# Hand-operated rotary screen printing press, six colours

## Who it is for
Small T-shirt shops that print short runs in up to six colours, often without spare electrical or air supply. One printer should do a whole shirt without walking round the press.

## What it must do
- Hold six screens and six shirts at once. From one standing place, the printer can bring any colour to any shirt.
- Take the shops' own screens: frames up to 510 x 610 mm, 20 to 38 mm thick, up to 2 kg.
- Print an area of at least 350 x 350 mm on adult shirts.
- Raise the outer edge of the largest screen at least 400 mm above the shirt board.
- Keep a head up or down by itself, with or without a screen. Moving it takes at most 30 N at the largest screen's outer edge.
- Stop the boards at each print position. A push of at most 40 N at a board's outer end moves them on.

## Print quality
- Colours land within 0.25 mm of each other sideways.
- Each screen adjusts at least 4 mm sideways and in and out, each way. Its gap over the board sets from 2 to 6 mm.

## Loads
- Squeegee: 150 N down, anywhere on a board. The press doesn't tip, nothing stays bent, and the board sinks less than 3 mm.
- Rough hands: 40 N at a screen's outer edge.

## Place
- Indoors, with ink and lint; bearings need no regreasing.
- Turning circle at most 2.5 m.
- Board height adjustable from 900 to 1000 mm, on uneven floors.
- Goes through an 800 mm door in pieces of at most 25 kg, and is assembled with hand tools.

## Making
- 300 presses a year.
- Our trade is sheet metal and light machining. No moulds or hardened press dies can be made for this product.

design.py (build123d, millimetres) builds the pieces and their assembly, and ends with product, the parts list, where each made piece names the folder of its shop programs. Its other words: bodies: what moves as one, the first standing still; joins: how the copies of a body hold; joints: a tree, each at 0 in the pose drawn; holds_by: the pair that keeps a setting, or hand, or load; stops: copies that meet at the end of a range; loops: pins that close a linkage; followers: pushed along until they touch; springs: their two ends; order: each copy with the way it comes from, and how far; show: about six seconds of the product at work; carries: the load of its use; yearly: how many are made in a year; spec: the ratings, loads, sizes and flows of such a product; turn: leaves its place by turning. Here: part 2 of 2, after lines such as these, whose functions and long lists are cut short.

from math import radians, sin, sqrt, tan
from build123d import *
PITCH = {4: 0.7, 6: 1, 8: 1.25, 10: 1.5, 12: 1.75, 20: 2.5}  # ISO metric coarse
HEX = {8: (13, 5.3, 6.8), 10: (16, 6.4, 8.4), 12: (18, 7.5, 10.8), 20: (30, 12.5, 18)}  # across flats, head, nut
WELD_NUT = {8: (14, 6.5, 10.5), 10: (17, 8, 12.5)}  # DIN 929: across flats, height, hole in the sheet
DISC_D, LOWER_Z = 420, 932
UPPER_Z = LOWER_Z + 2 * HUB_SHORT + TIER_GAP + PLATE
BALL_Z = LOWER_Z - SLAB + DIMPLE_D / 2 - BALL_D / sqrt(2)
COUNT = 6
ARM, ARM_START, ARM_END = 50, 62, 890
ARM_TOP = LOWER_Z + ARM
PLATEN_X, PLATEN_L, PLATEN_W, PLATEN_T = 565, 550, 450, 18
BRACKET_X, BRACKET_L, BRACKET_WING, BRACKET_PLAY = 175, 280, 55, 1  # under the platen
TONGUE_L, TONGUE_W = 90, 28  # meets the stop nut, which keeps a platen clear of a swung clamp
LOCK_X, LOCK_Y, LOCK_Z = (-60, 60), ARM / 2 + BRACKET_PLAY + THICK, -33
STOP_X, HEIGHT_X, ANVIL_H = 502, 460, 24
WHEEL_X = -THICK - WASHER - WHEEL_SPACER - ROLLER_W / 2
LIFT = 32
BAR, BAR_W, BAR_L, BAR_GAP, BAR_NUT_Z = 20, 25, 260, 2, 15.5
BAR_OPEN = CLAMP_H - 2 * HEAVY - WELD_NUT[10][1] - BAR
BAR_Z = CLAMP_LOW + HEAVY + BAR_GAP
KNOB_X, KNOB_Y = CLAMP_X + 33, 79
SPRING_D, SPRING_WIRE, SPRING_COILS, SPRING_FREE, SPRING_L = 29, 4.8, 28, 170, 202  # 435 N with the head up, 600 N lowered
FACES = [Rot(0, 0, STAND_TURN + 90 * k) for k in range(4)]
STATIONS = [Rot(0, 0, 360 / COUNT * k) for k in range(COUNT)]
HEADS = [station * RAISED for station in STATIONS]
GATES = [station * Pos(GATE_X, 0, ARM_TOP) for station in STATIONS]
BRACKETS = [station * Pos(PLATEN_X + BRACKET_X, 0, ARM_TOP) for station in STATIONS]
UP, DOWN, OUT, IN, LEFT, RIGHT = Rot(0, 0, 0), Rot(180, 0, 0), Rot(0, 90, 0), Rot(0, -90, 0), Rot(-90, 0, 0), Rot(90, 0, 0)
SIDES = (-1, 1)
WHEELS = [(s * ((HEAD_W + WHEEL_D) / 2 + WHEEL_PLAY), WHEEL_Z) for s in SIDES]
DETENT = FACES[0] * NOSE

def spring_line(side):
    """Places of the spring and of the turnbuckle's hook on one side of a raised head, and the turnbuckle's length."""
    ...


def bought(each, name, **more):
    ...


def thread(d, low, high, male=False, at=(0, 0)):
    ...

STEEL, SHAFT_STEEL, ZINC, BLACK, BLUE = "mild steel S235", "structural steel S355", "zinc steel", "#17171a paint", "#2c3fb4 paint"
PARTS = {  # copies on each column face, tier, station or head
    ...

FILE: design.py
    # Only the lock knob's stud is steel; its grip is plastic
    "Lock knob": bought(2, "star knob 32 with steel stud M8 x 20", finish="black plastic", material="steel", grams=25, threads=thread(8, 0, 20, True)),
    "Tube plug": bought(1, "ribbed plug for tube 50 x 50 x 3", finish="black plastic", material="LDPE", grams=15),  # its ribs are drawn pressed flat
    "Warning sign": bought(1, "self-adhesive warning sign W024, crushing of hands, 32 x 32", finish="#f2c200 plastic", material="TPU", grams=1),
    **{name: bought(each, f"weld nut DIN 929 M{d}", finish=finish, material=STEEL, threads=thread(d, -1, WELD_NUT[d][1])) for name, each, d, finish in [
        ("Lock weld nut", 2, 8, BLACK), ("Height weld nut", 1, 10, BLACK), ("Head weld nut", 1, 8, BLUE), ("Clamp weld nut", 2, 10, BLUE)]},
    **{name: bought(each, standard) for standard, uses in {
        "ISO4017 M8x20": {"Seam bolt": 4, "Leg bolt": 3, "Cap bolt": 1}, "ISO4017 M8x25": {"Mount bolt": 2},
        "ISO4017 M8x65": {"Arm bolt": 3, "Stop bolt": 1}, "ISO4017 M8x70": {"Gate bolt": 2}, "ISO4017 M8x75": {"Height screw": 1},
        "ISO4017 M10x30": {"Flange bolt": 4}, "ISO4017 M10x80": {"Anvil bolt": 1}, "ISO4017 M12x30": {"Shaft bolt": 1},
        "ISO4026 M4x4": {"Set screw": 2}, "ISO4026 M8x8": {"Gib screw": 2}, "ISO4762 M6x16": {"Pillow screw": 4}, "ISO4762 M8x25": {"Hub screw": 1},
        "ISO4762 M8x35": {"Wheel screw": 4}, "ISO4762 M8x60": {"Anchor bolt": 1}, "TAPPING 4.8x16": {"Board screw": 6},
        "ISO4032 M8": {"Seam nut": 4, "Leg nut": 3, "Cap nut": 1, "Clamp nut": 2},
        "ISO4032 M10": {"Flange nut": 4}, "ISO4032 M12": {"Foot nut": 2, "Foot jam nut": 2},
        "ISO4035 M8": {"Height screw nut": 1}, "ISO4035 M10": {"Height jam nut": 1}, "ISO4035 M20": {"Detent nut": 1},
        "ISO7040 M8": {"Stop nut": 1, "Gate nut": 2, "Axle nut": 4}, "ISO7040 M10": {"Bar nut": 2},
        "ISO7089 M8": {"Wheel washer": 4, "Axle washer": 4, "Mount washer": 2, "Clamp washer": 2},
    }.items() for name, each in uses.items()},
}
ALL, FOUR, PAIRS = range(COUNT), range(4), range(1, 2 * COUNT + 1)


def of(places, *names):
    """The copies of these pieces at one place, or at several."""
    places = [places] if isinstance(places, int) else places
    return [f"{name}-{k * PARTS[name][0] + i + 1}" for k in places for name in names for i in range(PARTS[name][0])]


def way(frame, turn=UP):
    return [round(v, 6) for v in Plane(frame * turn).z_dir]


def spot(frame, *point):
    return [round(v, 3) for v in (frame * Pos(*point)).position]


def put(copies, travel=0, side=UP, frame=UP):
    return {"put": copies, "from": way(frame, side), "travel": travel} if travel else {"put": copies}


def led(copies, frame, *moves):
    return {"put": copies, "path": [spot(Pos(-frame.position) * frame, *move) for move in moves]}


def unit(name, steps, *arrival):
    """Built aside, then brought in."""
    return [{"group": name, "steps": steps}, put(["@" + name], *arrival)]


def bolted(k, name):
    return [put(of(k, name + " bolt"), 24, OUT, FACES[k]), put(of(k, name + " nut"), 15, IN, FACES[k])]


def hub_steps(tier):
    low, high = ([f"Main bearing inner-{2 * tier + i}", f"Main bearing outer-{2 * tier + i}"] for i in (1, 2))
    return [put(of(tier, "Hub")), put(low, 20, DOWN), put(of(tier, "Bearing spacer"), 80), put(high, 20)]


def station_steps(k):
    at, sleeves = STATIONS[k], of(k, "Arm sleeve")
    return [
        *unit(f"platen arm {k + 1}", [put(of(k, "Platen arm")), put(of(k, "Height weld nut"), 10)], 60), put(sleeves[:-2], 60),
        put(of(k, "Arm bolt", "Stop bolt"), 70), put(of(k, "Stop nut"), 20, DOWN), put(of(k, "Tube plug"), 20, OUT, at),
        put(of(k, "Warning sign"), 10), put(of(k, "Gate bracket"), 20), put(of(k, "Gate bolt"), 75), put(sleeves[-2:], 70, DOWN), put(of(k, "Gate nut"), 20, DOWN),
        put(of(k, "Wheel washer"), 10, IN, at), put(of(k, "Wheel spacer"), 20, IN, at), put(of(k, "Locating roller"), 10, IN, at),
        *[put([f"Wheel bearing inner-{n}", f"Wheel centre-{n}", f"Wheel tyre-{n}"], 20, IN, at) for n in (2 * k + 1, 2 * k + 2)],
        put(of(k, "Wheel screw"), 95, IN, at), put(of(k, "Axle washer"), 15, OUT, at), put(of(k, "Axle nut"), 15, OUT, at),
        put(of(k, "Height jam nut"), 10), put(of(k, "Anvil bolt"), 85)]


def head_steps(k):
    at, pair = HEADS[k], ((2 * k + 1, RIGHT), (2 * k + 2, LEFT))
    return [
        *unit(f"head arm {k + 1}", [
            *unit(f"arm weldment {k + 1}", [
                put(of(k, "Head arm")), put(of(k, "Head weld nut"), 10, DOWN, at), put(of(k, "Heel plate"), 10, DOWN),
                put(of(k, "Spring ear"), 15, DOWN, at), put(of(k, "Mount boss"), 50, DOWN, at),
                put(of(k, "Locating fin"), 10, DOWN, at), put(of(k, "Head axle"), 80, LEFT, at)]),
            *[put([f"Pillow block-{n}", f"Pillow insert-{n}"], 25, side, at) for n, side in pair], put(of(k, "Set screw"), 30, UP, at)], 80),
        put(of(k, "Pillow screw"), 20),
        *unit(f"mount {k + 1}", [put(of(k, "Clamp mount")), put(of(k, "Mount plate"), 10, OUT, at)], 60, UP, at), put(of(k, "Mount washer"), 10, UP, at),
        put(of(k, "Mount bolt", "Height screw"), 75, UP, at), put(of(k, "Height screw nut"), 20, DOWN, at),
        *unit(f"clamp {k + 1}", [
            put(of(k, "Screen clamp")), led(of(k, "Clamp weld nut"), at, (0, 0, -10), (40, 0, 0)), put(of(k, "Push screw"), 25, IN, at)], 25, OUT, at),
        put(of(k, "Clamp bolt"), 30, OUT, at), *[led(of(k, name), at, (-15, 0, 0), (0, 0, 70)) for name in ("Clamp washer", "Clamp nut")],
        *[put([f"Jack screw-{2 * n - 1}", f"Jack screw-{2 * n}"], 15, side, at) for n, side in pair],
        put(of(k, "Pressure bar"), 45, OUT, at), put(of(k, "Bar nut"), 40, OUT, at),
        *[put([f"Knob stud-{n}", f"Star knob-{n}"], 80, UP, at) for n, _ in pair]]


def head_joints(k):
    n, a, b = k + 1, 2 * k + 1, 2 * k + 2
    screws = {i: {"at": spot(HEADS[k], KNOB_X, s * KNOB_Y, BAR_Z + BAR), "axis": way(HEADS[k])} for i, s in zip((a, b), SIDES)}
    return [
        {"name": f"lower {n}", "type": "hinge", "on": "head tier", "moves": f"head {n}", "at": spot(HEADS[k], 0, 0, 0),
         "axis": way(HEADS[k], LEFT), "range": [0, LIFT]},  # between stations a head sinks 6 degrees more, to the disc's rim
        *[{"name": f"clamp {i}", "type": "screw", "on": f"head {n}", "moves": f"knob {i}", **screws[i], "pitch": PITCH[10], "range": KNOB_TURNS} for i in screws],
        # The bar hangs loosely on both nuts and tilts, so each knob also turns by itself
        {"name": f"bar {n}", "type": "hinge", "on": f"knob {a}", "moves": f"bar {n}", **screws[a]}]


def station_joints(k):
    n, pair = k + 1, (2 * k + 1, 2 * k + 2)
    return [
        *[{"name": f"wheel {i}", "type": "hinge", "on": "platen tier", "moves": f"wheel {i}",
           "at": spot(GATES[k], WHEEL_X, *at), "axis": way(GATES[k], OUT)} for i, at in zip(pair, WHEELS)],
        {"name": f"slide {n}", "type": "slide", "on": "platen tier", "moves": f"platen {n}", "at": spot(BRACKETS[k], 0, 0, -ARM / 2),
         "axis": way(BRACKETS[k], OUT), "range": [SLIDE_IN, SLIDE_OFF], "comes_out": True,
         "after": {f"lock {i}": 360 for i in pair}, "holds_by": [f"Lock knob-{pair[0]}", f"Platen arm-{n}"]},
        *[{"name": f"lock {i}", "type": "screw", "on": f"platen {n}", "moves": f"lock {i}", "at": spot(BRACKETS[k], x, LOCK_Y, LOCK_Z),
           "axis": way(BRACKETS[k], LEFT), "pitch": PITCH[8], "range": [0, LOCK_OFF], "comes_out": True} for i, x in zip(pair, LOCK_X)]]


BRACKET_START = PLATEN_X + BRACKET_X - BRACKET_L / 2
SLIDE_IN, SLIDE_OFF = STOP_X + HEX[8][0] / 2 + TONGUE_L - BRACKET_START, ARM_END + 5 - BRACKET_START
KNOB_TURNS = [(gap - BAR_GAP) / PITCH[10] * 360 for gap in (0, BAR_OPEN)]
LOCK_OFF = (LOCK_Y + WELD_NUT[8][1] - ARM / 2) * 360 / PITCH[8]
SPRINGS, BUCKLES = ([station * spring_line(s)[i] for station in STATIONS for s in SIDES] for i in (0, 1))

product = {
    "name": "Manual rotary screen printing press, six colours and six stations",
    "yearly": 300,
    "pieces": {name: piece if "bought" in piece else {"folder": name.lower().replace(" ", "_"), **piece} for name, (_, piece) in PARTS.items()},
    # Settings that a spanner locks have no joint: feet 33 to 235, anvils and height screws 3 each way, GATE_SET, SHIFT, CLAMP_SET and turnbuckles
    # The turnbuckles swing in line with their springs, and the locating rollers' outer rings turn
    "bodies": {
        "stand": ["Shaft-1"],
        "detent": ["Detent ball-1"],
        "platen tier": [*of(0, "Lower disc", "Hub", "Main bearing outer"),
                        *of(ALL, "Hub screw", "Platen arm", "Arm sleeve", "Arm bolt", "Tube plug", "Stop bolt", "Stop nut", "Height weld nut",
                            "Height jam nut", "Anvil bolt", "Warning sign", "Gate bracket", "Gate bolt", "Gate nut", "Wheel spacer", "Wheel bearing inner", "Wheel screw",
                            "Wheel washer", "Locating roller", "Axle washer", "Axle nut")],
        "head tier": ["Upper disc-1", "Anchor plate-1", *of(1, "Hub", "Main bearing outer"),
                      *of(ALL, "Heel pad", "Pillow block", "Pillow screw", "Anchor post", "Anchor bolt")],
        **{f"head {k + 1}": of(k, "Head arm", "Head axle", "Heel plate", "Spring ear", "Head weld nut", "Locating fin", "Pillow insert",
                               "Set screw", "Height screw", "Height screw nut", "Mount boss", "Clamp mount", "Mount plate", "Mount washer", "Mount bolt",
                               "Jack screw", "Screen clamp", "Clamp bolt", "Clamp washer", "Clamp nut", "Push screw", "Clamp weld nut", "Turnbuckle") for k in ALL},
        **{f"bar {k + 1}": of(k, "Pressure bar") for k in ALL},
        **{f"platen {k + 1}": of(k, "Platen", "Platen bracket", "Board screw", "Gib screw", "Lock weld nut") for k in ALL},
        **{f"knob {n}": [f"Knob stud-{n}", f"Star knob-{n}", f"Bar nut-{n}"] for n in PAIRS},
        **{f"wheel {n}": [f"Wheel centre-{n}", f"Wheel tyre-{n}"] for n in PAIRS},
        **{f"lock {n}": [f"Lock knob-{n}"] for n in PAIRS},
    },
    # Thread locker holds the shaft, arm and anchor bolts, and the hub, pillow, gib and set screws; it has no join here
    "joins": [  # MIG fillets, on the shaft from below and on the saddle outside only; the weld nuts are projection welded, on tubes MIG tacked
        ["Shaft-1", "Shaft flange-1", "weld"], ["Detent boss-1", "Shaft flange-1", "weld"],
        *[[pad, "Upper disc-1", "glue"] for pad in of(ALL, "Heel pad")],
        *[[ring, f"Hub-{tier + 1}", "press"] for tier in (0, 1) for ring in of(tier, "Main bearing outer")],
        *[[copy, f"{host}-{k + 1}", how] for name, host, how in [
            ("Height weld nut", "Platen arm", "weld"), ("Tube plug", "Platen arm", "press"), ("Warning sign", "Platen arm", "glue"), ("Lock weld nut", "Platen bracket", "weld"),
            *[(name, "Head arm", "weld") for name in ("Head axle", "Heel plate", "Locating fin", "Spring ear", "Head weld nut")],
            ("Mount plate", "Clamp mount", "weld"), ("Clamp weld nut", "Screen clamp", "weld")] for k in ALL for copy in of(k, name)],
        *[[*pair, "weld"] for pair in zip(of(ALL, "Mount boss"), of(ALL, "Head arm", "Spring ear"))],
        *[[copy, f"Spring ear-{k + 1}", "linked"] for k in ALL for copy in of(k, "Turnbuckle")],
    ],
    "joints": [
        {"name": "platens", "type": "hinge", "on": "stand", "moves": "platen tier", "at": [0, 0, LOWER_Z], "axis": [0, 0, 1],
         "holds_by": ["Detent ball-1", "Lower disc-1"]},
        {"name": "heads", "type": "hinge", "on": "stand", "moves": "head tier", "at": [0, 0, UPPER_Z], "axis": [0, 0, 1]},
        {"name": "detent", "type": "slide", "on": "stand", "moves": "detent", "at": spot(DETENT, 0, 0, BALL_Z), "axis": [0, 0, 1], "range": [-4, 0]},
        *[joint for k in ALL for joint in head_joints(k) + station_joints(k)],
    ],
    "followers": [{"joint": "detent", "between": ["Detent ball-1", "Lower disc-1"], "toward": 1}],
    "stops": [stop for n in range(1, COUNT + 1) for stop in (
        {"joint": f"lower {n}", "at": 0, "between": [f"Heel plate-{n}", f"Heel pad-{n}"]},
        {"joint": f"lower {n}", "at": LIFT, "between": [f"Height screw-{n}", f"Anvil bolt-{n}"]},
        {"joint": f"clamp {2 * n - 1}", "at": KNOB_TURNS[0], "between": [f"Pressure bar-{n}", f"Screen clamp-{n}"]},
        {"joint": f"clamp {2 * n - 1}", "at": KNOB_TURNS[1], "between": [f"Pressure bar-{n}", f"Clamp weld nut-{2 * n - 1}"]},
        {"joint": f"slide {n}", "at": SLIDE_IN, "between": [f"Platen bracket-{n}", f"Stop nut-{n}"]})],
    "loops": [{"between": [f"bar {k + 1}", f"knob {2 * k + 2}"], "at": spot(HEADS[k], KNOB_X, KNOB_Y, BAR_Z + BAR), "axis": way(HEADS[k])} for k in ALL],
    "springs": [{"copy": f"Lift spring-{i + 1}", "from": ["head tier", spot(place, 0, 0, 0)], "to": [f"head {i // 2 + 1}", spot(place, 0, 0, SPRING_L)]}
                for i, place in enumerate(SPRINGS)],
    "order": [
        put(["Column panel-4"]), *[put(of(k, "Column panel"), 50, OUT, FACES[k]) for k in (2, 1, 0)],
        *[step for k in FOUR for step in (*bolted(k, "Seam"), put(of(k, "Leg"), 30, OUT, FACES[k]), *bolted(k, "Leg"))],
        *[step for n in range(1, 9) for step in unit(f"foot {n}", [put([f"Levelling foot-{n}"]), put([f"Foot nut-{n}"], 65)], 55, DOWN)],
        *[led(of(k, "Foot jam nut"), FACES[k], (0, 0, 50), (0, 60, 0)) for k in FOUR],
        *unit("cap", [put(["Shaft flange-1"]), put(["Shaft-1", "Detent boss-1"], 15), put(["Column cap-1"], 15, DOWN), put(of(0, "Flange bolt"), 35),
                      put(of(0, "Flange nut"), 15, DOWN)], 60),
        *[step for k in FOUR for step in bolted(k, "Cap")],  # the seam bolts stay slack until the cap is on
        put(["Detent plunger-1", "Detent ball-1"], 25), put(["Detent nut-1"], 20),
        *unit("turntable 1", [*hub_steps(0), put(["Lower disc-1"], 55, DOWN), put(of(ALL, "Hub screw"), 40, DOWN)], 180),
        *[step for k in ALL for step in station_steps(k)], put(["Tier spacer-1"], 100),
        *unit("turntable 2", [*hub_steps(1), put(["Upper disc-1"], 55), put(of(ALL, "Anchor post"), 45), put(["Anchor plate-1"], 15),
                              put(of(ALL, "Anchor bolt"), 65)], 100),
        put(["End washer-1"], 10), put(["Shaft bolt-1"], 35), put(of(ALL, "Heel pad"), 50), *[step for k in ALL for step in head_steps(k)],
        *[{**put([f"Turnbuckle-{i + 1}"], 30, DOWN, place), "turn": {"at": spot(place, 0, 0, 0), "axis": way(place, RIGHT), "angle": 128}}
          for i, place in enumerate(BUCKLES)],
        *[put([f"Lift spring-{n}"], 60) for n in PAIRS],  # hooked on slack, then stretched by the turnbuckles
        *[step for k in ALL for step in unit(f"platen {k + 1}", [
            put(of(k, "Platen bracket")), put(of(k, "Lock weld nut"), 10, LEFT, STATIONS[k]), put(of(k, "Platen"), 20),
            put(of(k, "Board screw", "Gib screw"), 20, DOWN), put(of(k, "Lock knob"), 15, LEFT, STATIONS[k])], SLIDE_OFF + TONGUE_L, OUT, STATIONS[k])],
    ],
    "show": [{"move": {"lower 6": LIFT}, "seconds": 1}, {"move": {"lower 6": 0}, "seconds": 0.8}, {"move": {"heads": 60}, "seconds": 1.2},
             {"move": {"lower 5": LIFT}, "seconds": 1}, {"move": {"lower 5": 0}, "seconds": 0.8}, {"move": {"platens": -60}, "seconds": 1.4}],
    "carries": [{"on": ["Platen-6"], "newtons": 150}],  # the squeegee
    "spec": {"size": [2230, 2010, 1300], "grams": 152000,
             "mates": [["Shaft-1", "shaft seat 6008"], ["Hub-1", "housing seat 6008"], ["Hub-2", "housing seat 6008"]],
             "loads": [{"on": "Platen-6", "newtons": 150, "way": [0, 0, -1], "at": spot(STATIONS[5], PLATEN_X + 450, 0, ARM_TOP + PLATEN_T)},
                       {"joint": "lower 6", "newton_metres": 38}]},  # 40 N at the edge of a 510 x 610 frame
}
